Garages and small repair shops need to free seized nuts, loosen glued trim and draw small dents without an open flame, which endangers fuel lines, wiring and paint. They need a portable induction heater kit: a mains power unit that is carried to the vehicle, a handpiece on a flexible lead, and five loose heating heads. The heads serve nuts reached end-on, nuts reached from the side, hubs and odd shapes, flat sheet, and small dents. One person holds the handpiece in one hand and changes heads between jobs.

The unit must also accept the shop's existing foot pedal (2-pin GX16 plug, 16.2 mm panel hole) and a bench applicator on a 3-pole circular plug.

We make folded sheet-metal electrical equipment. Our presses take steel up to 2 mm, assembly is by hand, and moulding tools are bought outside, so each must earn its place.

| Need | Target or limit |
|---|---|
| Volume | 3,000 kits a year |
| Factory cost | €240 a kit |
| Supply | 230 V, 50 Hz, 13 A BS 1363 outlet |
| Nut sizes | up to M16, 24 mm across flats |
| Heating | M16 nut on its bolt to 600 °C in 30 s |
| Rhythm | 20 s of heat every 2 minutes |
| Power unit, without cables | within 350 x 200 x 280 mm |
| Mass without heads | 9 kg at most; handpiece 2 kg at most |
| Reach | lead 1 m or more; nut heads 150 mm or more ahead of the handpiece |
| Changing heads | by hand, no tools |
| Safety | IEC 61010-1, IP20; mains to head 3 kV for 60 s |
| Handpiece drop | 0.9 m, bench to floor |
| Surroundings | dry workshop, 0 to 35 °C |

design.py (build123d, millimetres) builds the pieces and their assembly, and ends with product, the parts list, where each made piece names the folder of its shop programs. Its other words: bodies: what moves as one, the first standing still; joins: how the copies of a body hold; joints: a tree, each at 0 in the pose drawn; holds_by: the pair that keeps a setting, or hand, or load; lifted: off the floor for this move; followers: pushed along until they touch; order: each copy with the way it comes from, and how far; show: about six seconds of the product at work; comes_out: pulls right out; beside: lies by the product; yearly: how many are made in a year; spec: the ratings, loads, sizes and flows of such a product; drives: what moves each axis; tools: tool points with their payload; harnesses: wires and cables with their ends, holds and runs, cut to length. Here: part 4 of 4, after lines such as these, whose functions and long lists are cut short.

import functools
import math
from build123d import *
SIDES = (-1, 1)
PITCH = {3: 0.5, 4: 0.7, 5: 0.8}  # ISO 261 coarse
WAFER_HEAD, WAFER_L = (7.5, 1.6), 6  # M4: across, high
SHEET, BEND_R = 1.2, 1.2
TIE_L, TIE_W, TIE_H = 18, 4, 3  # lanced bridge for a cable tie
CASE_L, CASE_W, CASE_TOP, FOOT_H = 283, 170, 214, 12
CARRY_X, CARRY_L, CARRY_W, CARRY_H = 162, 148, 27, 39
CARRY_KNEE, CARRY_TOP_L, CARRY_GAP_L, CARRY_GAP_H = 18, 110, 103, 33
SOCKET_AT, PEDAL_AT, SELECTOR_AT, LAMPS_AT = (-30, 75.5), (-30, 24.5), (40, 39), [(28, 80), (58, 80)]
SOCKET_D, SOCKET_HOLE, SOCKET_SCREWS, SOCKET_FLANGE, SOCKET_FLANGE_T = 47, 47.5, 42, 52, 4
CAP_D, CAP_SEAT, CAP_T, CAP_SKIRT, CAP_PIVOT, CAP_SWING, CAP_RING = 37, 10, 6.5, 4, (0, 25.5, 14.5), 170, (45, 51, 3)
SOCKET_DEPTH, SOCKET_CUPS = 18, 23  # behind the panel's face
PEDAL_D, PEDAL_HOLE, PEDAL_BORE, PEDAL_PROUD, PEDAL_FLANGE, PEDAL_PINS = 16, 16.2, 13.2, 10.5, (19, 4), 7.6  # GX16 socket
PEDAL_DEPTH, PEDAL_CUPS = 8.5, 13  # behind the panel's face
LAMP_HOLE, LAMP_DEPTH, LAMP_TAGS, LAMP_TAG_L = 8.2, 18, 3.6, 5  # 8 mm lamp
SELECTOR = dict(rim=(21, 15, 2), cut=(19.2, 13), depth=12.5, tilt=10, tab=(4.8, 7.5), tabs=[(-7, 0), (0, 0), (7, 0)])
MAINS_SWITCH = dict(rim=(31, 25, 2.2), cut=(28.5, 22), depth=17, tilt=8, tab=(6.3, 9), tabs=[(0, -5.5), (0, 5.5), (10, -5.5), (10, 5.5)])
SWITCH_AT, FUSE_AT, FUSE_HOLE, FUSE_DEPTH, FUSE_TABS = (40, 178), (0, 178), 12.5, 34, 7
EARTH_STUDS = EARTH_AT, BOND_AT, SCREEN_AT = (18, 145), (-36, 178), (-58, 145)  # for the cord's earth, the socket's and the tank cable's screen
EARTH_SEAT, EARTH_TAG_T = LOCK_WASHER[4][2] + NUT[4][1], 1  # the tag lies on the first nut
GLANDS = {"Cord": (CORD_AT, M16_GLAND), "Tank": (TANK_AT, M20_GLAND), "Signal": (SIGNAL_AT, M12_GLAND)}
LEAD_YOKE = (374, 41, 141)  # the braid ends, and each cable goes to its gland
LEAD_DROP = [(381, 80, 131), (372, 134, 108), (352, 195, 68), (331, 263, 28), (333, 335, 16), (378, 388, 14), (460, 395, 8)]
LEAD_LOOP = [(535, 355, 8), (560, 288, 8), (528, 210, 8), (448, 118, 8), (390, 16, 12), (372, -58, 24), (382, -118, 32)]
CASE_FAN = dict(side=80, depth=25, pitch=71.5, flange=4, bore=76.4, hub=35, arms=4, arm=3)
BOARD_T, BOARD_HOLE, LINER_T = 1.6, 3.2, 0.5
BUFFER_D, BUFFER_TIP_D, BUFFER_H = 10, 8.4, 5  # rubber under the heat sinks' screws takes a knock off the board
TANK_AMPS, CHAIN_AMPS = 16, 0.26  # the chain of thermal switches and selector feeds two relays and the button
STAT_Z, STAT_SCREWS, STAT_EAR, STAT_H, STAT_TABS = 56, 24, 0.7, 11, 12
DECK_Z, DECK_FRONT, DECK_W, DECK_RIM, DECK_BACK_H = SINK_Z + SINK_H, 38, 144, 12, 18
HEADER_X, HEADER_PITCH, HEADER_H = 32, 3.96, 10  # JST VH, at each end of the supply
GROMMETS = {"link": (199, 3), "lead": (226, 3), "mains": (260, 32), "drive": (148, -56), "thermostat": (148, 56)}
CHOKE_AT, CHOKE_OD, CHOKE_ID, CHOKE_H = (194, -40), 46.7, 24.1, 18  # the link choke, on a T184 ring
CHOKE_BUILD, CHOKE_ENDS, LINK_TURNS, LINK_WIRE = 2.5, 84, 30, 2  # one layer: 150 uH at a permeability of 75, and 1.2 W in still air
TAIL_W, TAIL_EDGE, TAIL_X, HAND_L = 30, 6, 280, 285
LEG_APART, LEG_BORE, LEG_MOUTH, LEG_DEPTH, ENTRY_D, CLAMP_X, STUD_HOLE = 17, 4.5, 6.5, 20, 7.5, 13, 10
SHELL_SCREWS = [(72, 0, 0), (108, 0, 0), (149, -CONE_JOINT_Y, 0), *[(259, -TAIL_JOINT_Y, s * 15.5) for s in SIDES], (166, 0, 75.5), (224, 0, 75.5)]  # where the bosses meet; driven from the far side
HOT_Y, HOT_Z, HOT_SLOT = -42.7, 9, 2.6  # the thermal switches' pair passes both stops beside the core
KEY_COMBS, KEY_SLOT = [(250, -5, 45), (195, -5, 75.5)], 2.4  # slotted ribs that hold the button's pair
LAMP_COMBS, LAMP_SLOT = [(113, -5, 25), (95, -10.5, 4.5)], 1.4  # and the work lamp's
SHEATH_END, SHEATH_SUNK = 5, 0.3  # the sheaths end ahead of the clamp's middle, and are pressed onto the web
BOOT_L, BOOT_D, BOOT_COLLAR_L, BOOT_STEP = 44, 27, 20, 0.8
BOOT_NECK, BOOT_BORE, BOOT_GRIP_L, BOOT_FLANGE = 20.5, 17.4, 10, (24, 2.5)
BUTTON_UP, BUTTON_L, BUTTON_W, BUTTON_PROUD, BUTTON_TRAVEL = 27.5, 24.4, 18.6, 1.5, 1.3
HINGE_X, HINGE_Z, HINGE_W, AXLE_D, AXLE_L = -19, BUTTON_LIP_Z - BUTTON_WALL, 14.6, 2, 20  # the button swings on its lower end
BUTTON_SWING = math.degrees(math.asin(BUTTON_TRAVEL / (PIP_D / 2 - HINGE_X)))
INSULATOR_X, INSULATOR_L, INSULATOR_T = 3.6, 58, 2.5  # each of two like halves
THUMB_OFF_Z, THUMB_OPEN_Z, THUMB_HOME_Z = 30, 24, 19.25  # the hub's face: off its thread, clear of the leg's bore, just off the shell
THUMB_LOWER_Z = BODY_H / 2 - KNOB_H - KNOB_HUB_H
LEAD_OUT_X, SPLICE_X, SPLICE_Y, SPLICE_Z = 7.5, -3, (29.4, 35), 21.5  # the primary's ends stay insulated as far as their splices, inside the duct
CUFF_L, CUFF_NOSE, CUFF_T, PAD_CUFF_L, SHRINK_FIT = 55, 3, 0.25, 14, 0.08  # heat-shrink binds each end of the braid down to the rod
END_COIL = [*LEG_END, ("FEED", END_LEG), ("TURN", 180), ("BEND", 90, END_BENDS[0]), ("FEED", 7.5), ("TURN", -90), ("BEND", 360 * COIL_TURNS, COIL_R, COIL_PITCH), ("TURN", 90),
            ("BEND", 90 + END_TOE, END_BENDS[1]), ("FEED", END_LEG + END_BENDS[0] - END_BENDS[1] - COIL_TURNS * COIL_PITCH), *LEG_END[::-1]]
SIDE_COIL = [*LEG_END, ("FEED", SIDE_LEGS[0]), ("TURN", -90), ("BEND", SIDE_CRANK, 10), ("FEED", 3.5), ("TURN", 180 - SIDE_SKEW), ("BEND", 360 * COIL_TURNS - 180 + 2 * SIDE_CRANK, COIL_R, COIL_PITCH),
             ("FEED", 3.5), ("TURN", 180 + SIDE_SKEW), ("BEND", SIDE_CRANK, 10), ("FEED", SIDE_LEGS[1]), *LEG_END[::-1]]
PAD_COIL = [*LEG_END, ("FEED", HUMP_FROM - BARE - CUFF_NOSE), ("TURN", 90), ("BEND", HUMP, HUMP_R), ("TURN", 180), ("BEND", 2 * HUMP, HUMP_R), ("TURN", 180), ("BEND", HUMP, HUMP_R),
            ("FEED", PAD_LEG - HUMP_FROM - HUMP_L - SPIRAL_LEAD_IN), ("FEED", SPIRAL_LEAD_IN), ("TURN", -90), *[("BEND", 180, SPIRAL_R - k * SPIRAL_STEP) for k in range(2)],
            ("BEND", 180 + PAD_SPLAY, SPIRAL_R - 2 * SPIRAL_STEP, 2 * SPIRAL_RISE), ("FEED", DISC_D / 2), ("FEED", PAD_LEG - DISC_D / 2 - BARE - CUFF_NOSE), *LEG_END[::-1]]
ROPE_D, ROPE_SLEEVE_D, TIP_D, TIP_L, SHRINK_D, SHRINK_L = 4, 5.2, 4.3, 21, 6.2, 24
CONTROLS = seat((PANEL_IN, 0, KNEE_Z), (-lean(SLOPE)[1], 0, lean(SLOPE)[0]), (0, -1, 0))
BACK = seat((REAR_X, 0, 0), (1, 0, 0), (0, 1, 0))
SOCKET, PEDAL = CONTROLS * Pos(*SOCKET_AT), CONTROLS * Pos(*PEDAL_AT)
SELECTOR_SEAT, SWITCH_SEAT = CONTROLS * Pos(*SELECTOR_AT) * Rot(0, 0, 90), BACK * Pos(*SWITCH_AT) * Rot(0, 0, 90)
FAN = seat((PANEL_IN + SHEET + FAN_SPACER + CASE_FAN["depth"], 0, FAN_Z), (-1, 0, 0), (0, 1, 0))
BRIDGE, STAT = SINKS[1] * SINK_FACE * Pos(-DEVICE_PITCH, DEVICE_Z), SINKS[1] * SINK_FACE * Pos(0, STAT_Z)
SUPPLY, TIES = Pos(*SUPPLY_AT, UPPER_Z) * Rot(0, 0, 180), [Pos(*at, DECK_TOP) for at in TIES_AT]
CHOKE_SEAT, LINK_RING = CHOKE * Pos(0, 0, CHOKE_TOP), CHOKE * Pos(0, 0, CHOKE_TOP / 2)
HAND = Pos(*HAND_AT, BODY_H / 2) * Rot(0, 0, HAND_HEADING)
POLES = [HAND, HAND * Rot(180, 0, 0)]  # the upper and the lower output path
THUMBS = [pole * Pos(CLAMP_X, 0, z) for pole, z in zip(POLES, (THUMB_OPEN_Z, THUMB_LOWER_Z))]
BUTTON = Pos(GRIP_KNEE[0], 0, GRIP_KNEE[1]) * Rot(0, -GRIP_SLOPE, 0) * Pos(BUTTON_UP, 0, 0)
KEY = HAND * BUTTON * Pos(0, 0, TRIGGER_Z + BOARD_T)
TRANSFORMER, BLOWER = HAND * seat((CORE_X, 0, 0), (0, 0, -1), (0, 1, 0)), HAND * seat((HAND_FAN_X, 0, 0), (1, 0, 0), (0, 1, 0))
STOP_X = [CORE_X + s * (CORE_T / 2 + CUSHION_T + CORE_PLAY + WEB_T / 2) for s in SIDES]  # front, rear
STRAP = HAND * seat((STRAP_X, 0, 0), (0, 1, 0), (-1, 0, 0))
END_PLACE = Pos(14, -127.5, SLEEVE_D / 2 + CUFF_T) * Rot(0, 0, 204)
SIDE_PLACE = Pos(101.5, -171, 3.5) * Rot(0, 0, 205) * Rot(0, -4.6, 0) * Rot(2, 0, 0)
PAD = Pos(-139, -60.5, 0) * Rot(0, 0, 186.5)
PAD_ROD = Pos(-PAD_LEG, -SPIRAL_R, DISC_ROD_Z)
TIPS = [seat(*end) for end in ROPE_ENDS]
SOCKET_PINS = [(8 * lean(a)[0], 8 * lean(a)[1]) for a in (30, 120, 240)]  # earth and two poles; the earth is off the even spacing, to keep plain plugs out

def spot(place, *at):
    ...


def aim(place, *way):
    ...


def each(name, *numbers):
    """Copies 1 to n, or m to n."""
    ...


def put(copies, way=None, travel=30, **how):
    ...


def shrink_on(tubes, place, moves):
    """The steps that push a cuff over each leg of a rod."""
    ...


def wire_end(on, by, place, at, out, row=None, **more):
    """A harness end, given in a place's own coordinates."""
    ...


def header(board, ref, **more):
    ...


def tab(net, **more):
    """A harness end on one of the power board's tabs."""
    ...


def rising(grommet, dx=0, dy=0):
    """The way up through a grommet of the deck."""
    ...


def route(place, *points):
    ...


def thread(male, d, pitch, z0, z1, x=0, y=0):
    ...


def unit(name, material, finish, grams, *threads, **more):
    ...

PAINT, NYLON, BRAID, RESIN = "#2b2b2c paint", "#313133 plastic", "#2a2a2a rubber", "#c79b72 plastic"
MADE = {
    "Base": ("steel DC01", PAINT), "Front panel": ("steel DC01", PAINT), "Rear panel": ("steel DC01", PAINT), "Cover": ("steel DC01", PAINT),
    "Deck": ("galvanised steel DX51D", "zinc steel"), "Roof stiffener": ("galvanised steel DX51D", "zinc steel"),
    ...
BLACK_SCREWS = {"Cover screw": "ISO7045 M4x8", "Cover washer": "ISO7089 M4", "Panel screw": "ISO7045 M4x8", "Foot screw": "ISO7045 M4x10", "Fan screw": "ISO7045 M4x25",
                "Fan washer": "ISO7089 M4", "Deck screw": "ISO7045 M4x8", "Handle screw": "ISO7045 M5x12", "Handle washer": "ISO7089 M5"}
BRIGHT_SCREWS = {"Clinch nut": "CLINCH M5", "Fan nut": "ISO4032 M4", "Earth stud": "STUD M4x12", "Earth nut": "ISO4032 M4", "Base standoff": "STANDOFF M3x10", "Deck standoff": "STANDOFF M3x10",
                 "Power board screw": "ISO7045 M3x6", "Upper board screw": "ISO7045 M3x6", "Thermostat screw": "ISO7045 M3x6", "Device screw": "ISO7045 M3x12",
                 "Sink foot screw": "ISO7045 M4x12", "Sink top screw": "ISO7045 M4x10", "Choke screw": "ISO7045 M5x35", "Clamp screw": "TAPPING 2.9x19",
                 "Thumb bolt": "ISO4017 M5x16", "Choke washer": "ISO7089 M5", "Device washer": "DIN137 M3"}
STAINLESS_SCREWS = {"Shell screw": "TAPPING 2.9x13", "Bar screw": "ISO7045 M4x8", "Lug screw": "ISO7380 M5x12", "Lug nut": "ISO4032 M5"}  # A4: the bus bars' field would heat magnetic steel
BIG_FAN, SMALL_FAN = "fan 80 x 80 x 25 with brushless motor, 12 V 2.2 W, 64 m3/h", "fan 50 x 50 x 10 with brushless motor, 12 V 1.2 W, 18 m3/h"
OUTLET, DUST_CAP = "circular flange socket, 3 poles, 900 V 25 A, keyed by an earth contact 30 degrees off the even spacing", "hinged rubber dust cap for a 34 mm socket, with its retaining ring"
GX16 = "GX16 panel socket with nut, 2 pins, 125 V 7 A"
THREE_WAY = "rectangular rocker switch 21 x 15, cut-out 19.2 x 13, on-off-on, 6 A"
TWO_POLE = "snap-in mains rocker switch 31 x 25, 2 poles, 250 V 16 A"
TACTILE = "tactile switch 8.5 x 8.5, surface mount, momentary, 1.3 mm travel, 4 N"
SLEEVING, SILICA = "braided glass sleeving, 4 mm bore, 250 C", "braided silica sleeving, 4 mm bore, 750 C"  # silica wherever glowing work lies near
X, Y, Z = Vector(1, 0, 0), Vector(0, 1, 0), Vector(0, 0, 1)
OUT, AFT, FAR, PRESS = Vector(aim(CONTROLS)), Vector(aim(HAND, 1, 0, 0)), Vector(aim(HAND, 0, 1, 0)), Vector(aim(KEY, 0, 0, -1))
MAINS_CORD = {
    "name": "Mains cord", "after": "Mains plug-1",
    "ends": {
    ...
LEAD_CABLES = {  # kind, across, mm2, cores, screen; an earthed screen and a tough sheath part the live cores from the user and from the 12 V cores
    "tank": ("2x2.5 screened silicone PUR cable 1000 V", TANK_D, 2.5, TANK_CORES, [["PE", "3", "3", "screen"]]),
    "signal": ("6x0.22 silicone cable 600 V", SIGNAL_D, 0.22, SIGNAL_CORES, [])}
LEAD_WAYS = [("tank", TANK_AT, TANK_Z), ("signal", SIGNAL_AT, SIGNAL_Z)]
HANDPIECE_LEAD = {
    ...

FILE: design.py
    "holds": {"fork": {"at": [254, -12, 73], "along": [-0.85, 0.4, 0.35], "after": "@handpiece"},
              "tie": {"tie": "Deck-1", "at": spot(TIES[1], 0, 0, TIE_H + 3), "along": list(X), "after": "@handpiece"},
              **{f"{name} gland": {"by": f"{name.title()} gland-1", "at": spot(BACK, *at, 8), "along": list(X), "after": "@handpiece"} for name, at, z in LEAD_WAYS},
              "yoke": {"at": list(LEAD_YOKE), "along": [0.37, 0.91, -0.18], "after": "@handpiece"},
              "boot": {"by": "Cable boot-1", "at": spot(HAND, HAND_L + BOOT_L - BOOT_GRIP_L / 2, 0, 0), "along": list(AFT)},
              **{f"{name} clamp": {"by": "Cable clamp-1", "at": spot(STRAP, 0, z, 0), "along": list(AFT), "after": "Cable clamp-1"} for name, at, z in LEAD_WAYS},
              **{name: {"by": "Near shell-1", "at": spot(HAND, *at), "along": list(way)} for name, at, way in zip(("leg", "bridge", "stop"), [*KEY_COMBS, (STOP_X[1], HOT_Y, HOT_Z)], (Z, AFT, AFT))},
              "cone": {"at": spot(HAND, 157, -19, 13), "along": aim(HAND, 0.8, -0.6, 0)}},
    "runs": [["tank a", 43, "fork"], ["tank b", 39, "fork"],
             {"via": ["fork", 135, [233, -1, 81], *rising("lead"), [227, 2, 126], [236, -2, 143], [252, -5, 148], "tank case"], "cover": "sleeve"},
             {"via": ["control", 65, [132, -18, 138], [139, -12, 120], "tie", 148, [166, -8, 122], [178, -10, 145], [215, -26, 154], [250, -34, 149], "signal case"], "cover": "sleeve"},
             ["tank case", 105, [254, -10, 152], [247, -26, 163], [249, -46, 167], [260, -57, 169], [273, -58, 167], "screen"],
             ["tank case", 22, "tank gland", 105, [322, -5, 148], [355, 11, 146], "yoke"], ["signal case", 22, "signal gland", 125, [322, -33, 148], [350, -2, 146], "yoke"],
             {"via": ["yoke", 1220, *map(list, LEAD_DROP + LEAD_LOOP), "boot"], "cover": "braid"},
             *[["boot", 56.5, spot(HAND, HAND_L, 0, z), f"{name} clamp", SHEATH_END, f"{name} hand"] for name, at, z in LEAD_WAYS],
             {"via": ["tank hand", 88, *route(HAND, (253, -3, -4), (251, -12, -6), (251.5, -23, -11), (249, -33, -17.5), (240, -41.5, -17.5), (230.5, -37, -19), (227, -30, -SPLICE_Z)), "start"], "cover": "sleeve"},
             {"via": ["tank hand", 82, *route(HAND, (253.5, -2, -6), (251, -8, -13), (251.5, -18, -20), (251, -29, -22), (242, -36.5, -22), (233.5, -31, -SPLICE_Z)), "finish"], "cover": "sleeve"},
             ["signal hand", 55, *route(HAND, (256, 4, 7), (253, 15, 10), (251, 27, 17), (244, 32, 18)), "fan"],
             ["signal hand", 70, *route(HAND, (255, -4, 7), (252, -18, HOT_Z), (249, -33, HOT_Z), (236, -41, HOT_Z)), "stop",
              83, *route(HAND, *[(x, HOT_Y, HOT_Z) for x in (212, 198, 184, 177)], (170, -37.5, HOT_Z), (163, -29, 10)), "cone"],
             ["cone", 24, *route(HAND, (168, -24, 12)), "winding"], ["cone", 86, *route(HAND, (145, -11, 13), (121, -8, 13.5), (100, -3, 13)), "bar"],
             ["signal hand", 48, *route(HAND, (254, 0, 10), (252, -1, 24)), "leg", 75, *route(HAND, (247, -5, 58), (234, -5, 69), (224, -5, 71), (208, -5, 74)),
              "bridge", 60, *route(HAND, (180, -5, 77), (166, -4, 80), (152, -1, 79.5)), "key"]],
    "cables": [{"kind": kind, "d": d, "from": f"{name} case", "to": f"{name} hand", "cores": [[net, str(k), str(k), colour, amps] for k, (net, colour, amps, *ends) in enumerate(cores, 1)] + screen}
               for name, (kind, d, mm2, cores, screen) in LEAD_CABLES.items()],
    "wires": [*[[net, f"{name} {strip}.{k}", to, f"{mm2} mm2 silicone {kind.split(' cable ')[1]} {colour}", amps] for name, (kind, d, mm2, cores, screen) in LEAD_CABLES.items()
                for k, (net, colour, amps, *ends) in enumerate(cores, 1) for strip, to in zip(("case", "hand"), ends)],
              ["HOT_LINK", "winding.2", "bar.1", "0.22 mm2 silicone 600 V white", CHAIN_AMPS],
              ["PE", "tank case.3", "screen.1", "1.5 mm2 green-yellow"]],  # a pigtail soldered to the screen, which is cut back and sleeved in the handpiece
}
LAMP_PAIR = {
    "name": "Work lamp pair", "after": "@trigger",
    "ends": {"board": header("Trigger", "J2", fitted_in_place=True),
             "lamp": wire_end("Work lamp-1", "solder", HAND, (INSULATOR_X + 4, 0, 0), X, Y, pitch=2.5, after="Work lamp-1")},
    "holds": {name: {"by": "Near shell-1", "at": spot(HAND, *at), "along": list(way)} for name, at, way in zip(("leg", "neck"), LAMP_COMBS, (Z, AFT))},
    "runs": [["board", 15, "leg", 36, *route(HAND, (112, -9, 15), (107, -11.5, 7)), "neck", 95, *route(HAND, (82, -7, 5), (72, -3, 4.8), (64, 0, 0.5), (55, 0, 0), (30, 0, 0), (14, 0, 0)), "lamp"]],
    "wires": [["LAMP", "board.1", "lamp.1", "AWG28 PTFE red", 0.02], ["KEY_B", "board.2", "lamp.2", "AWG28 PTFE black", 0.02]],
}
FAN_LEADS = {
    "name": "Case fan leads", "after": "@front",
    "ends": {"fan": wire_end("Case fan frame-1", "lead", Pos(FAN.position), (-3, 9, CASE_FAN["side"] / 2), Z, Y, pitch=1.5), "control": header("Control", "J3")},
    "runs": [["fan", 65, [36, 9, 120], [46, 9, 134], "control"]],
    "wires": [["+12V", "control.1", "fan.1", "AWG24 red", 0.18], ["GND", "control.2", "fan.2", "AWG24 black", 0.18]],
}
MAINS_WIRES = {
    "name": "Mains wires", "after": "@rear",
    "ends": {**{f"switch {pole}": wire_end("Mains switch-1", "spade 6.3", SWITCH_SEAT, (*at, -MAINS_SWITCH["depth"]), -Z) for pole, at in zip("LN", MAINS_SWITCH["tabs"][2:])},
             **{f"fuse {side}": wire_end("Fuse holder-1", "spade 4.8", BACK * Pos(*FUSE_AT), (s * FUSE_TABS / 2, 0, -FUSE_DEPTH), -Z) for side, s in (("in", 1), ("out", -1))},
             "L": tab("L"), "N": tab("N")},
    "holds": {"top": {"at": [222, 22, 158], "along": [0.6, 0, -0.8]}, "fork": {"at": [256, 38, 68], "along": list(Z)}},
    "runs": [["switch L", 90, [232, 42, 191], [216, 24, 188], [222, 7, 180], "fuse in"],
             ["fuse out", 60, [218, -2, 178], [211, 12, 172], "top"], ["switch N", 65, [232, 34, 185], [216, 29, 174], "top"],
             {"via": ["top", 110, [244, 24, 133], [257, 29, 118], *rising("mains", 0, -2)[::-1], "fork"], "cover": "sleeve"}, ["fork", 28, "L"], ["fork", 26, "N"]],
    "wires": [["L_SWITCHED", "switch L.1", "fuse in.1", "1.5 mm2 brown", 10], ["L_FUSED>L", "fuse out.1", "L.1", "1.5 mm2 brown", 10], ["N_SWITCHED>N", "switch N.1", "N.1", "1.5 mm2 blue", 10]],
}
SUPPLY_FEED = {
    "name": "Supply feed", "after": "Upper board screw-1",
    "ends": {"board": header("Power", "J1"), "supply": wire_end("Supply connectors-1", "JST VH 3", SUPPLY, (-HEADER_X, 0, BOARD_T + HEADER_H), Z, Y)},
    "runs": [{"via": ["board", 145, [240, 60, 62], [256, 41, 82], *rising("mains", 1, 4), [258, 41, 122], [248, 47, 137], "supply"], "cover": "sleeve"}],
    "wires": [["AUX_L", "board.1", "supply.1", "0.5 mm2 brown", 0.2], ["N_F", "board.3", "supply.3", "0.5 mm2 blue", 0.2]],
}
SUPPLY_LEAD = {
    "name": "Supply lead", "after": "Upper board screw-1",
    "ends": {"supply": wire_end("Supply connectors-1", "JST VH 2", SUPPLY, (HEADER_X, 0, BOARD_T + HEADER_H), Z, Y), "control": header("Control", "J1")},
    "runs": [{"via": ["supply", 75, [164, 45, 143], [136, 33, 142], "control"], "cover": "twisted"}],
    "wires": [["+12V", "supply.1", "control.1", "AWG22 red", 0.6], ["GND", "supply.2", "control.2", "AWG22 black", 0.6]],
}
CHOKE_LEADS = [{
    "name": f"Link choke {end} lead", "after": "@deck",
    "ends": {"choke": wire_end("Link choke winding-1", "solder", LINK_RING * Rot(0, 0, CHOKE_ENDS + s * 8), (CHOKE_OD / 2 + CHOKE_BUILD, 0, 0), X, after="Link choke winding-1"), "board": tab(net)},
    "runs": [["board", 95, *rising("link", -s * 2.3, -3.5), "choke"]],
    "wires": [[net, "choke.1", "board.1", "1.5 mm2 silicone 600 V red", 10]],
} for end, net, s in zip(("start", "finish"), ("RECT", "DC+"), SIDES)]
SOCKET_LEAD = {
    "name": "Socket lead", "after": "@rear",
    "ends": {"a": tab("SOCKET_A"), "b": tab("SOCKET_B"), "earth": wire_end("Earth stud-2", "ring M4", BACK, (*BOND_AT, -SHEET - EARTH_SEAT), X, -Z),
             "socket": wire_end("Power socket insert-1", "solder", SOCKET, (0, 0, -SOCKET_CUPS), -Z, pins={pin: spot(SOCKET, *at, -SOCKET_CUPS) for pin, at in zip("312", SOCKET_PINS)})},
    "holds": {"fork": {"at": [211, 0, 74], "along": [-0.75, 0.3, 0.6]}, "tie": {"tie": "Deck-1", "at": spot(TIES[0], 0, 0, TIE_H + 4.5), "along": list(X)}},
    "runs": [["a", 108, [270, -49, 60], [256, -42, 70], [228, -18, 66], "fork"], ["b", 92, [270, 18, 60], [256, 16, 69], [228, 6, 65], "fork"],
             {"via": ["fork", 88, *rising("link", 0, 2.8), [190, 8, 119], [175, 10, 113], "tie"], "cover": "sleeve"},
             ["earth", 145, [266, -16, 175], [236, -12, 160], [204, 2, 138], [182, 12, 117], "tie"],
             {"via": ["tie", 135, [140, 11, 117], [110, 18, 140], [75, 28, 154], "socket"], "cover": "sleeve"}],
    "wires": [["SOCKET_A", "a.1", "socket.1", "2.5 mm2 silicone 1000 V brown", TANK_AMPS], ["SOCKET_B", "b.1", "socket.2", "2.5 mm2 silicone 1000 V black", TANK_AMPS],
              ["PE", "earth.1", "socket.3", "1.5 mm2 green-yellow"]],
}
DRIVE_WIRES = [("GATE_A", "gate.2", "grey", 0.2), ("GATE_B", "gate.1", "violet", 0.2), ("SENSE", "sense.1", "white", 0.01), ("GND", "sense.2", "black", 0.12), ("GND", "sense.3", "black", 0.12),
               ("KEY_A", "sense.4", "pink", 0.24), ("AUX", "sense.5", "orange", 0.24)]
DRIVE_LEAD = {
    "name": "Drive lead", "after": "Upper board screw-1",
    "ends": {"control": header("Control", "J6"), "gate": header("Power", "J2"), "sense": header("Power", "J3")},
    "holds": {"fork": {"at": [*GROMMETS["drive"], DECK_Z - 14], "along": list(Z)}},
    "runs": [{"via": ["fork", 102, *rising("drive"), [144, -53, 128], [124, -44, 140], "control"], "cover": "sleeve"},
             {"via": ["fork", 75, [138, -62, 68], [118, -69, 56], "gate"], "cover": "sleeve"}, {"via": ["fork", 108, [162, -63, 68], [204, -69, 61], "sense"], "cover": "sleeve"}],
    "wires": [[net, f"control.{k}", to, f"AWG24 {colour}", amps] for k, (net, to, colour, amps) in enumerate(DRIVE_WIRES, 1)],
}
THERMOSTAT_PAIR = {
    "name": "Thermostat pair", "after": "Upper board screw-1",
    "ends": {"control": header("Control", "J4"), "thermostat": wire_end("Thermostat-1", "spade 6.3", STAT, (0, 0, STAT_H), Z, X, pitch=STAT_TABS)},
    "runs": [{"via": ["thermostat", 140, [126, 76, 82], [142, 68, 82], *rising("thermostat"), [143, 53, 128], [126, 45, 137], "control"], "cover": "twisted"}],
    "wires": [["+12V", "control.1", "thermostat.1", "AWG22 red", CHAIN_AMPS], ["HOT_A", "control.3", "thermostat.2", "AWG22 white", CHAIN_AMPS]],
}
PANEL_WIRES = [("KEY_A", "selector.1", "white", CHAIN_AMPS), ("HOT_B", "selector.2", "violet", CHAIN_AMPS), ("AUX", "selector.3", "orange", CHAIN_AMPS),
               ("AUX", "pedal.1", "orange", 0.02), ("PEDAL", "pedal.2", "pink", 0.02),
               ("+12V", "power.1", "red", 0.02), ("GND", "power.2", "black", 0.02), ("HOT_LAMP", "overheat.1", "grey", 0.02), ("GND", "overheat.2", "black", 0.02)]
PANEL_LOOM = {
    "name": "Panel loom", "after": "@front",
    "ends": {"control": header("Control", "J5"),
             "selector": wire_end("Selector switch-1", "spade 4.8", SELECTOR_SEAT, (0, 0, -SELECTOR["depth"]), -Z, X, pitch=SELECTOR["tabs"][2][0]),
             "pedal": wire_end("Pedal socket insert-1", "solder", PEDAL, (0, 0, -PEDAL_CUPS), -Z, X, pitch=PEDAL_PINS),
             **{name.lower(): wire_end(f"{name} lamp-1", "solder", CONTROLS, (*at, -LAMP_DEPTH - LAMP_TAG_L), -Z, X, pitch=LAMP_TAGS) for name, at in zip(("Power", "Overheat"), LAMPS_AT)}},
    "holds": {"fork": {"at": [66, -20, 143], "along": [0.3, 0, 1]}},
    "runs": [{"via": ["control", 25, "fork"], "cover": "ties"}, ["fork", 70, [68, -30, 152], [62, -39, 136], [50, -40, 127], "selector"],
             {"via": ["fork", 100, [66, -8, 154], [52, 20, 140], [38, 30, 119], "pedal"], "cover": "twisted"},
             ["fork", 38, [67, -25, 158], "power"], ["fork", 65, [71, -34, 158], [65, -54, 163], "overheat"]],
    "wires": [[net, f"control.{k}", to, f"AWG22 {colour}", amps] for k, (net, to, colour, amps) in enumerate(PANEL_WIRES, 1)],
}

product = {
    "name": "Portable induction heater kit",
    "yearly": 3000,
    "pieces": {
        **{name: {"folder": name.lower().replace(" ", "_"), "material": material, "finish": finish} for name, (material, finish) in MADE.items()},
        **{name: {"bought": size, "finish": "blackened steel"} for name, size in BLACK_SCREWS.items()},
        **{name: {"bought": size} for name, size in BRIGHT_SCREWS.items()},
        **{name: {"bought": f"{size} stainless", "material": "stainless steel 316", "finish": "stainless steel"} for name, size in STAINLESS_SCREWS.items()},
        **{f"{name} lock washer": unit("toothed lock washer DIN 6798 A, M4", "spring steel", "zinc steel", 0.2) for name in ("Earth", "Panel", "Deck")},
        **{f"{name} lock washer": unit(f"toothed lock washer DIN 6798 A, M{d}, A4", "stainless steel 316", "stainless steel", 0.2) for name, d in (("Bar", 4), ("Lug", 5))},
        **{f"{name} spring washer": unit("spring lock washer M4, DIN 127 B, 4.1 x 7.6 x 0.9", "spring steel", "blackened steel", 0.2) for name in ("Cover", "Fan")},
        **{f"{name} spring washer": unit("spring lock washer M5, DIN 127 B, 5.1 x 9.2 x 1.2", "spring steel", "blackened steel", 0.4) for name in ("Handle", "Choke")},
        "Socket screw": unit("wafer head screw M4 x 6, cross recess", "steel", "blackened steel", 1, thread(True, 4, PITCH[4], 0, -WAFER_L)),
        "Foot": unit("rubber foot 20 x 12, screw hole M4, 9 kg", "rubber", "black rubber", 4),
        "Sink buffer": {"bought": f"FOOT {BUFFER_D}x{BUFFER_H}"},
        "Sink spacer": unit("aluminium spacer 8 x 4.3 x 3", "aluminium", "aluminium", 0.3),
        "Grommet": unit("rubber grommet for a 20 mm hole, 20 x 15", "rubber", "black rubber", 1.9, flexible=True),
        "Case fan frame": unit(BIG_FAN, "pbt, glass-filled", "black plastic", 43.5),
        "Case fan rotor": unit(BIG_FAN, "pbt, glass-filled, on a steel ring magnet", "dark grey plastic", 30),

        "Fan spacer": unit("spacer frame 80 x 80 x 10, four holes on 71.5", "pbt, glass-filled", "black plastic", 18),
        "Handpiece fan frame": unit(SMALL_FAN, "pbt, glass-filled", "black plastic", 13.9),
        "Handpiece fan rotor": unit(SMALL_FAN, "pbt, glass-filled, on a steel ring magnet", "dark grey plastic", 9.6),
        "Fan guard": unit("push-on finger guard 50 x 50, four pegs on 40", "pa66", "black plastic", 2),
        "Power socket": unit(OUTLET, "zinc alloy, chrome plated", "chrome", 95,
                             *[thread(False, 4, PITCH[4], -SHEET, -SHEET - SOCKET_FLANGE_T, a * SOCKET_SCREWS / 2, b * SOCKET_SCREWS / 2) for a in SIDES for b in SIDES]),
        "Power socket insert": unit(OUTLET, "pbt with brass contacts", "black plastic", 32),
        "Socket cap": unit(DUST_CAP, "rubber", "#333333 rubber", 4),
        "Socket cap ring": unit(DUST_CAP, "rubber", "#333333 rubber", 1.8),
        "Pedal socket": unit(GX16, "zinc alloy, nickel plated", "nickel", 9.6, thread(True, PEDAL_D, 1, 0, -PEDAL_DEPTH)),
        "Pedal socket insert": unit(GX16, "phenolic with brass pins", "black plastic", 2.1),
        "Pedal socket nut": unit(GX16, "brass, nickel plated", "nickel", 1.4, thread(False, PEDAL_D, 1, 0, 2)),
        "Power lamp": unit("all-plastic LED panel lamp M8, green, 12 V 0.2 W", "pc", "#0f7a52 plastic", 2, thread(True, 8, 0.75, 0, -18)),
        "Overheat lamp": unit("all-plastic LED panel lamp M8, red, 12 V 0.2 W", "pc", "#a3101f plastic", 2, thread(True, 8, 0.75, 0, -18)),
        "Lamp nut": unit("panel nut M8 x 0.75", "brass, nickel plated", "nickel", 0.6, thread(False, 8, 0.75, 0, 2)),
        "Selector switch": unit(THREE_WAY, "pa66", "black plastic", 4),
        "Selector rocker": unit(THREE_WAY, "pa66", "black plastic", 1),
        "Mains switch": unit(TWO_POLE, "pa66", "black plastic", 10.9),
        "Mains rocker": unit(TWO_POLE, "pa66", "black plastic", 3.6),
        "Fuse holder": unit("panel fuse holder with 6.3 x 32 slow fuse, 12 A 250 V", "phenolic", "black plastic", 10, thread(True, 12, 1, 0, -10)),
        "Fuse holder nut": unit("panel nut M12 x 1", "pa66", "black plastic", 0.4, thread(False, 12, 1, 0, 3)),
        **{f"{name} gland": unit(f"nylon dome gland M{size['thread']} x 1.5 for cable of {size['takes']} mm", "pa6", "black plastic", size["grams"][0], thread(True, size["thread"], 1.5, 0, -size["tail"]))
           for name, (at, size) in GLANDS.items()},
        **{f"{name} gland nut": unit(f"gland locknut M{size['thread']} x 1.5", "pa6", "black plastic", size["grams"][1], thread(False, size["thread"], 1.5, 0, size["nut"][1]))
           for name, (at, size) in GLANDS.items()},
        "Mains plug": unit("mains plug BS 1363 with 13 A fuse, moulded on the cord", "pvc", "black plastic", 62),
        "IGBT": unit("IGBT with diode, TO-247, 650 V 40 A", "epoxy on copper", "black plastic", 6),
        "Rectifier": unit("bridge rectifier GBJ2510, 1000 V 25 A", "epoxy on copper", "black plastic", 7),
        "Thermal pad": unit("insulating thermal pad for TO-247, 0.3 mm, 4 kV", "silicone", "grey rubber", 0.4),
        "Thermostat": unit("bimetal disc thermostat, 80 C, opens when hot, 10 A", "phenolic", "black plastic", 6.1),
        "Thermal switch": unit("bimetal thermal switch 20 x 7.5 x 3.6, 100 C, opens when hot, 5 A", "pbt", "white plastic", 2),
        **{f"Supply {part}": unit("open frame power supply with 3-way inlet and 2-way outlet, 230 V to 12 V, 1.25 A, 15 W", *rest) for part, *rest in (
            ("board", "circuit board", "green circuit board", 9.8), ("magnetics", "ferrite and copper wire", "yellow tape", 24),
            ("capacitors", "aluminium, sleeved", "black sleeve", 9.6), ("connectors", "nylon", "white nylon", 2))},
        "Trigger switch": unit(TACTILE, "pa66", "black plastic", 0.4),
        "Trigger plunger": unit(TACTILE, "pa66", "white plastic", 0.05),
        "Work lamp": {"bought": "LED 5", "finish": "clear"},
        "Warning label": unit("printed polyester label 60 x 20, self-adhesive: never use a head whose braid is worn through", "polyester", "#e0c020 plastic", 0.3),
        "Primary splice": unit("solder splice in a sealing double-wall heat-shrink sleeve, 2.5 mm2, 1000 V", "pvdf", "black plastic", 0.8),
        "Lug": unit("copper tube lug 25 mm2, M5", "copper", "tin", 6),
        "End coil sleeve": unit(SILICA, "glass fabric", BRAID, 22),
        "Side coil sleeve": unit(SILICA, "glass fabric", BRAID, 21),
        "Pad outer sleeve": unit(SLEEVING + ", thin wall, 79 long", "glass fabric", BRAID, 1),
        "Pad inner sleeve": unit(SLEEVING + ", thin wall, 71 long", "glass fabric", BRAID, 1),
        "Coil rope": unit("fine-stranded copper rope, 10 mm2", "copper rope", "copper", 85),
        "Rope sleeve": unit(SILICA + ", thin wall", "glass fabric", BRAID, 8.5),
        "Coil shrink tube": unit(f"heat-shrink tube 8 mm, 200 C, {CUFF_L} long", "rubber FKM", "#323232 rubber", 0.5),
        "Pad shrink tube": unit(f"heat-shrink tube 6.4 mm, 200 C, {PAD_CUFF_L} long", "rubber FKM", "#323232 rubber", 0.1),
        "Shrink tube": unit(f"heat-shrink tube 6.4 mm, 200 C, {SHRINK_L} long", "rubber FKM", "black rubber", 0.4),
    },
    "bodies": {
        "case": [], "case fan": ["Case fan rotor-1"], "handpiece fan": ["Handpiece fan rotor-1"], "button": ["Button-1"], "plunger": ["Trigger plunger-1"],
        "upper thumb screw": ["Thumb knob-1", "Thumb bolt-1"], "lower thumb screw": ["Thumb knob-2", "Thumb bolt-2"],
        "selector": ["Selector rocker-1"], "mains rocker": ["Mains rocker-1"], "cap": ["Socket cap-1"],
    },
    "joins": [
        *[[copy, "Base-1", "press"] for copy in each("Base standoff", 6)], *[[copy, "Deck-1", "press"] for copy in each("Deck standoff", 8) + ["Clinch nut-3"]],
        *[[copy, "Roof stiffener-1", "press"] for copy in each("Clinch nut", 2)], *[[copy, "Rear panel-1", "press"] for copy in each("Earth stud", 3)],
        ["Selector switch-1", "Front panel-1", "snap"], ["Mains switch-1", "Rear panel-1", "snap"], ["Insulating sheet-1", "Base-1", "glue"],
        *[[copy, "Insulating sheet-1", "glue"] for copy in each("Sink buffer", 4)],
        *[[copy, "Power board-1", "solder"] for copy in each("IGBT", 4) + ["Rectifier-1"]],
        ["Trigger switch-1", "Trigger board-1", "solder"], ["Fan guard-1", "Handpiece fan frame-1", "press"], ["Warning label-1", "Near shell-1", "glue"],
        *[[f"Thumb knob-{k}", f"Thumb bolt-{k}", "overmould"] for k in (1, 2)],
        *[[lug, "Secondary winding-1", "crimp"] for lug in each("Lug", 2)], *[[splice, "Primary winding-1", "solder"] for splice in each("Primary splice", 2)],
        *[[copy, "Core tape-1", "glue"] for copy in each("Core half", 2)], *[[copy, "Core tape-1", "press"] for copy in each("Core cushion", 2)], ["Thermal switch-1", "Bus bar-1", "glue"],
        ["Primary winding-1", "Bobbin-1", "glue"], ["Winding barrier-1", "Primary winding-1", "glue"], ["Secondary winding-1", "Winding barrier-1", "glue"],
        ["Winding wrap-1", "Secondary winding-1", "glue"], ["Thermal switch-2", "Winding wrap-1", "glue"], ["Core half-1", "Core half-2", "glue"],
        ["Link choke winding-1", "Link choke core-1", "glue"], ["Socket cap ring-1", "Power socket-1", "press"], ["Pedal socket insert-1", "Pedal socket-1", "press"],
        ["Pad disc-1", "Pad spiral-1", "overmould"], ["Dent block body-1", "Dent block core-1", "overmould"], ["Dent block body-1", "Dent block loop-1", "overmould"],
        ["Dent block sleeve-1", "Dent block body-1", "glue"], *[[copy, "Coil rope-1", "crimp"] for copy in each("Rope tip", 2)],
        *[[f"Shrink tube-{k}", gripped, "press"] for k in (1, 2) for gripped in (f"Rope tip-{k}", "Rope sleeve-1")],
        *[[tube, f"{coil} coil{part}-1", "press"] for tube, coil in zip(each("Coil shrink tube", 4), ("End", "End", "Side", "Side")) for part in ("", " sleeve")],
        *[[tube, gripped, "press"] for tube, leg in zip(each("Pad shrink tube", 2), ("outer", "inner")) for gripped in ("Pad spiral-1", f"Pad {leg} sleeve-1")],
    ],
    "joints": [
        {"name": "case fan", "type": "hinge", "on": "case", "moves": "case fan", "at": spot(FAN), "axis": aim(FAN)},
        {"name": "handpiece fan", "type": "hinge", "on": "case", "moves": "handpiece fan", "at": spot(BLOWER), "axis": aim(BLOWER)},
        {"name": "button", "type": "hinge", "on": "case", "moves": "button", "at": spot(HAND * BUTTON, HINGE_X, 0, HINGE_Z), "axis": list(FAR), "range": [0, BUTTON_SWING]},
        {"name": "plunger", "type": "slide", "on": "case", "moves": "plunger", "at": spot(KEY), "axis": list(PRESS), "range": [0, BUTTON_TRAVEL]},
        *[{"name": name, "type": "screw", "on": "case", "moves": name, "at": spot(place), "axis": aim(place, 0, 0, -1), "pitch": PITCH[5], "comes_out": True,
           "lifted": z == THUMB_LOWER_Z, "range": [360 * (z - to) / PITCH[5] for to in (THUMB_OFF_Z, THUMB_HOME_Z)]}
          for name, place, z in zip(("upper thumb screw", "lower thumb screw"), THUMBS, (THUMB_OPEN_Z, THUMB_LOWER_Z))],
        {"name": "selector", "type": "hinge", "on": "case", "moves": "selector", "at": spot(SELECTOR_SEAT, 0, 0, SELECTOR["rim"][2] / 2), "axis": aim(SELECTOR_SEAT, 0, 1, 0),
         "range": [-SELECTOR["tilt"], SELECTOR["tilt"]], "holds_by": ["Selector rocker-1", "Selector switch-1"]},
        {"name": "mains switch", "type": "hinge", "on": "case", "moves": "mains rocker", "at": spot(SWITCH_SEAT, 0, 0, MAINS_SWITCH["rim"][2] / 2), "axis": aim(SWITCH_SEAT, 0, 1, 0),
         "range": [0, 2 * MAINS_SWITCH["tilt"]], "holds_by": ["Mains rocker-1", "Mains switch-1"]},
        {"name": "socket cap", "type": "hinge", "on": "case", "moves": "cap", "at": spot(SOCKET, *CAP_PIVOT), "axis": aim(SOCKET, -1, 0, 0), "range": [0, CAP_SWING],
         "holds_by": ["Socket cap-1", "Power socket-1"]},
    ],
    "followers": [{"joint": "plunger", "between": ["Trigger plunger-1", "Button-1"], "toward": -1}],  # the switch's own spring returns the button against its lip
    "drives": [
        {"joint": "case fan", "by": ["Case fan frame-1", "Case fan rotor-1"], "rated": 0.003, "peak": 0.006, "speed": 18000, "brake": False},
        {"joint": "handpiece fan", "by": ["Handpiece fan frame-1", "Handpiece fan rotor-1"], "rated": 0.001, "peak": 0.002, "speed": 30000, "brake": False},
    ],
    "tools": [{"on": "Terminal block-1", "at": spot(HAND, CLAMP_X, 0, LEG_APART / 2), "payload_kg": 0.15}],
    "beside": ["End coil-1", "End coil sleeve-1", "Side coil-1", "Side coil sleeve-1", "Pad disc-1", "Pad spiral-1", "Pad outer sleeve-1", "Pad inner sleeve-1",
               *[f"Dent block {part}-1" for part in ("body", "core", "loop", "sleeve")], "Coil rope-1", "Rope sleeve-1", *each("Rope tip", 2),
               *each("Shrink tube", 2), *each("Coil shrink tube", 4), *each("Pad shrink tube", 2)],
    # Supplies
    #   mains, 230 V 10 A: plug, Mains cord, two-pole switch, 12 A fuse, Mains wires, filter, rectifier, link choke
    #   earth: the cord's own stud on the rear panel, then toothed washers on bare seats to deck, base and front panel, and ten screws on bare seats to the cover
    #   tank, 620 V and 16 A at 41 kHz on a nut, 700 V at most: IGBT bridge, in each lead a relay and behind it a capacitor, then Handpiece lead or Socket lead
    #   output, 40 V and 208 A: secondary winding, lugs, bus bars, terminal blocks, inductor
    #   control, 12 V 1.25 A: from the filter through a 1 A fuse, Supply feed, the open frame supply and Supply lead to the control board; its 0 V is earthed on the power board
    # Loads and inputs of the control board
    #   J2, the Handpiece lead's signal cable: handpiece fan 0.1 A, both thermal switches, button with the work lamp on Work lamp pair
    #   J3, Case fan leads: case fan 0.18 A
    #   J4, Thermostat pair: the heat sink's thermostat
    #   J5, Panel loom: selector, pedal socket and both lamps
    #   J6, Drive lead: gate transformers, current transformer and relay coils
    "harnesses": [MAINS_CORD, MAINS_WIRES, SUPPLY_FEED, SUPPLY_LEAD, *CHOKE_LEADS, SOCKET_LEAD, DRIVE_LEAD, THERMOSTAT_PAIR, PANEL_LOOM, FAN_LEADS, HANDPIECE_LEAD, LAMP_PAIR],
    "order": [
        put("Base-1"), put(each("Base standoff", 6), -Z), put("Insulating sheet-1", Z), put(each("Sink buffer", 4), Z),
        {"group": "power stage", "steps": [
            put("Power board-1"), put(each("Sink spacer", 4), Z), put(each("Heat sink", 2), Z), put(each("Sink foot screw", 4), -Z),
            put(each("Thermal pad", 2), -Y), put(each("Thermal pad", 3, 4) + ["Thermostat-1"], Y), put(each("IGBT", 4) + ["Rectifier-1"], Z, 5),
            put(each("Device washer", 2), -Y), put(each("Device washer", 3, 5), Y), put(each("Device screw", 2), -Y), put(each("Device screw", 3, 5) + each("Thermostat screw", 2), Y)]},
        put("@power stage", Z), put(each("Power board screw", 6), Z),
        {"group": "link choke", "steps": [put("Link choke core-1"), put("Link choke winding-1", in_place="wound")]},
        {"group": "deck", "steps": [
            put("Deck-1"), put(each("Deck standoff", 8) + ["Clinch nut-3"], -Z), put(each("Grommet", len(GROMMETS)), Z),
            put("Choke disc-1", Z), put("@link choke", Z), put("Choke disc-2", Z), *[put(f"Choke {part}-1", Z, 40) for part in ("washer", "spring washer", "screw")]]},
        put("@deck", Z), put(each("Sink top screw", 4), Z),
        put("Control board-1", Z), put([f"Supply {part}-1" for part in ("board", "magnetics", "capacitors", "connectors")], Z), put(each("Upper board screw", 8), Z),
        {"group": "front", "steps": [
            put("Front panel-1"), put(["Power socket-1", "Power socket insert-1"], -OUT, 40), put(each("Socket screw", 4), OUT), put(["Socket cap ring-1", "Socket cap-1"], OUT),
            put(["Pedal socket-1", "Pedal socket insert-1"], OUT), put("Pedal socket nut-1", -OUT), put(["Power lamp-1", "Overheat lamp-1"], OUT), put(each("Lamp nut", 2), -OUT),
            put(["Selector switch-1", "Selector rocker-1"], OUT), put("Fan spacer-1", X, 40), put(["Case fan frame-1", "Case fan rotor-1"], X, 40),
            *[put(each(f"Fan {part}", 4), -X) for part in ("washer", "spring washer", "screw")],
            *[put(each("Fan nut", k, k + 1), path=[[12, 0, 0], [0, s * 20, 0], [40, 0, 0]]) for k, s in ((1, -1), (3, 1))]]},
        put("@front", -X, 70),
        {"group": "rear", "steps": [
            put("Rear panel-1"), put(each("Earth stud", 3), X), put(each("Earth lock washer", 3), -X), put(each("Earth nut", 3), -X), put(["Mains switch-1", "Mains rocker-1"], X),
            *[put([f"{name} gland{part}-1" for name in GLANDS] + [f"Fuse holder{part}-1"], way, 50) for part, way in (("", X), (" nut", -X))]]},
        put("@rear", X, 50), put(each("Deck lock washer", 2), X), put(each("Deck screw", 2), X), put(each("Panel lock washer", 4), -Z), put(each("Panel screw", 4), -Z),
        put(each("Foot", 4), -Z), put(each("Foot screw", 4), -Z),

        {"group": "output", "steps": [
            put("Bobbin-1"), *[put(f"{layer}-1", in_place="wound") for layer in ("Primary winding", "Winding barrier", "Secondary winding", "Winding wrap")],
            put(each("Lug", 2), -AFT), put("Thermal switch-2", -FAR),  # the lugs are crimped hot, which strips the litz
            put("Core half-1", -Z), put("Core half-2", Z), put("Core tape-1", in_place="wound"), put("Core cushion-1", -AFT, 80), put("Core cushion-2", AFT),
            *[put(splice, -FAR) for splice in each("Primary splice", 2)],
            put("Air duct-1", AFT), put(["Handpiece fan frame-1", "Handpiece fan rotor-1"], AFT), put("Fan guard-1", AFT), put(each("Bus bar", 2), -AFT), put("Thermal switch-1", Z),
            put(each("Lug nut", 2), FAR), *[put(f"Lug {part}-{k}", aim(pole)) for part in ("lock washer", "screw") for k, pole in enumerate(POLES, 1)],
            {"group": "clamp", "steps": [put("Insulator-1"), put("Insulator-2", -Z), put("Terminal block-1", Z), put("Terminal block-2", -Z)]},
            put("@clamp", -AFT), *[put(f"Bar {part}-{k}", aim(pole)) for part in ("lock washer", "screw") for k, pole in enumerate(POLES, 1)],
            {"group": "work lamp", "steps": [put("Work lamp-1")]}, put("@work lamp", -AFT)]},  # its pair is soldered on first, and threaded through the insulators
        {"group": "trigger", "steps": [put("Trigger board-1"), put(["Trigger switch-1", "Trigger plunger-1"], -PRESS), put("Button-1", -PRESS)]},
        *[{"group": f"thumb screw {k}", "steps": [put(f"Thumb bolt-{k}"), put(f"Thumb knob-{k}", aim(place))]} for k, place in enumerate(THUMBS, 1)],
        {"group": "handpiece", "steps": [
            put("Near shell-1"), put("@output", FAR, 45), put("@trigger", FAR), put("Cable boot-1", FAR),
            put("Cable clamp-1", FAR), put(each("Clamp screw", 2), FAR), put("Far shell-1", FAR, 55), put(each("Shell screw", len(SHELL_SCREWS)), FAR, 80),
            put("@thumb screw 1", Z), put("@thumb screw 2", -Z), put("Warning label-1", -FAR)]},
        put("@handpiece", -Y, 60), put("Mains plug-1", Z), put(each("Earth lock washer", 4, 6), -X, 10), put(each("Earth nut", 4, 6), -X, 10),

        {"group": "cover", "steps": [
            put("Roof stiffener-1"), put(each("Clinch nut", 2), -Z), put("Cover-1", Z, 210), put("Carry handle-1", Z),
            *[put(each(f"Handle {part}", 2), Z, 50) for part in ("washer", "spring washer", "screw")]]},
        put("@cover", Z, 210),
        *[put([f"Cover {part}-{k + rear}" for k in numbers for rear in (0, 5)], way, 12) for part in ("washer", "spring washer", "screw") for numbers, way in (((1, 2), -Y), ((3, 4), Y), ((5,), Z))],

        # The two coils' braid goes on the straight rod, and is wound with it
        {"group": "end coil", "steps": [put("End coil-1"), put("End coil sleeve-1", in_place="threaded"), *shrink_on(each("Coil shrink tube", 2), END_PLACE, END_COIL)]},
        {"group": "side coil", "steps": [put("Side coil-1"), put("Side coil sleeve-1", in_place="threaded"), *shrink_on(each("Coil shrink tube", 3, 4), SIDE_PLACE, SIDE_COIL)]},
        {"group": "pad", "steps": [put("Pad spiral-1"), put("Pad disc-1", Z), put(["Pad outer sleeve-1", "Pad inner sleeve-1"], in_place="threaded"),
                                   *shrink_on(each("Pad shrink tube", 2), PAD * PAD_ROD, PAD_COIL)]},
        {"group": "dent block", "steps": [put("Dent block core-1"), put("Dent block loop-1", -X, 80), put("Dent block body-1", -X, 80), put("Dent block sleeve-1", X, 70)]},
        {"group": "rope", "steps": [put("Coil rope-1"), put("Rope sleeve-1", in_place="threaded"),
                                    *[put(f"{part}-{k}", aim(place, 0, 0, -1), 50) for part in ("Rope tip", "Shrink tube") for k, place in enumerate(TIPS, 1)]]},
        put("@rope", path=[[0, -5, 0], [0, 0, 260]]), *[put(f"@{group}", Z, 60) for group in ("end coil", "side coil", "pad", "dent block")],
    ],
    "show": [
        {"move": {"lower thumb screw": -340, "upper thumb screw": 1080}, "seconds": 1},
        {"move": {"socket cap": 120, "upper thumb screw": 340}, "seconds": 0.8},
        {"move": {"socket cap": 0, "mains switch": 16, "selector": 10}, "seconds": 0.7},
        {"move": {"button": BUTTON_SWING, "case fan": 360, "handpiece fan": 600}, "seconds": 0.5},
        {"light": True, "move": {"case fan": 2880, "handpiece fan": 4800}, "seconds": 2.5, "steady": True},
        {"move": {"button": 0, "case fan": 3240, "handpiece fan": 5400}, "seconds": 0.5},
    ],
    "spec": {
        "volts": 230, "ip": 20, "size": [None, None, CASE_TOP + CARRY_H],
        "watts": 2300,  # the rated input; it draws 1200 to 2000 on M12 to M16 nuts, 2200 on a 24 bar and 1900 with the rope round a hub
        "grams": 7300,
        "mates": [["Front panel-1", "16 hole", spot(PEDAL), aim(PEDAL)]],
        "work": [{"drive": "button", "by": "finger", "out": "plunger", "travel": BUTTON_TRAVEL, "newtons": 4}],
        "loads": [{"on": "Carry handle-1", "newtons": 290, "way": list(Z), "at": [CARRY_X, 0, CASE_TOP + CARRY_GAP_H]},  # IEC 61010-1: four times the weight
                  *[{"joint": f"{side} thumb screw", "newton_metres": 0.6} for side in ("upper", "lower")]],
    },
}
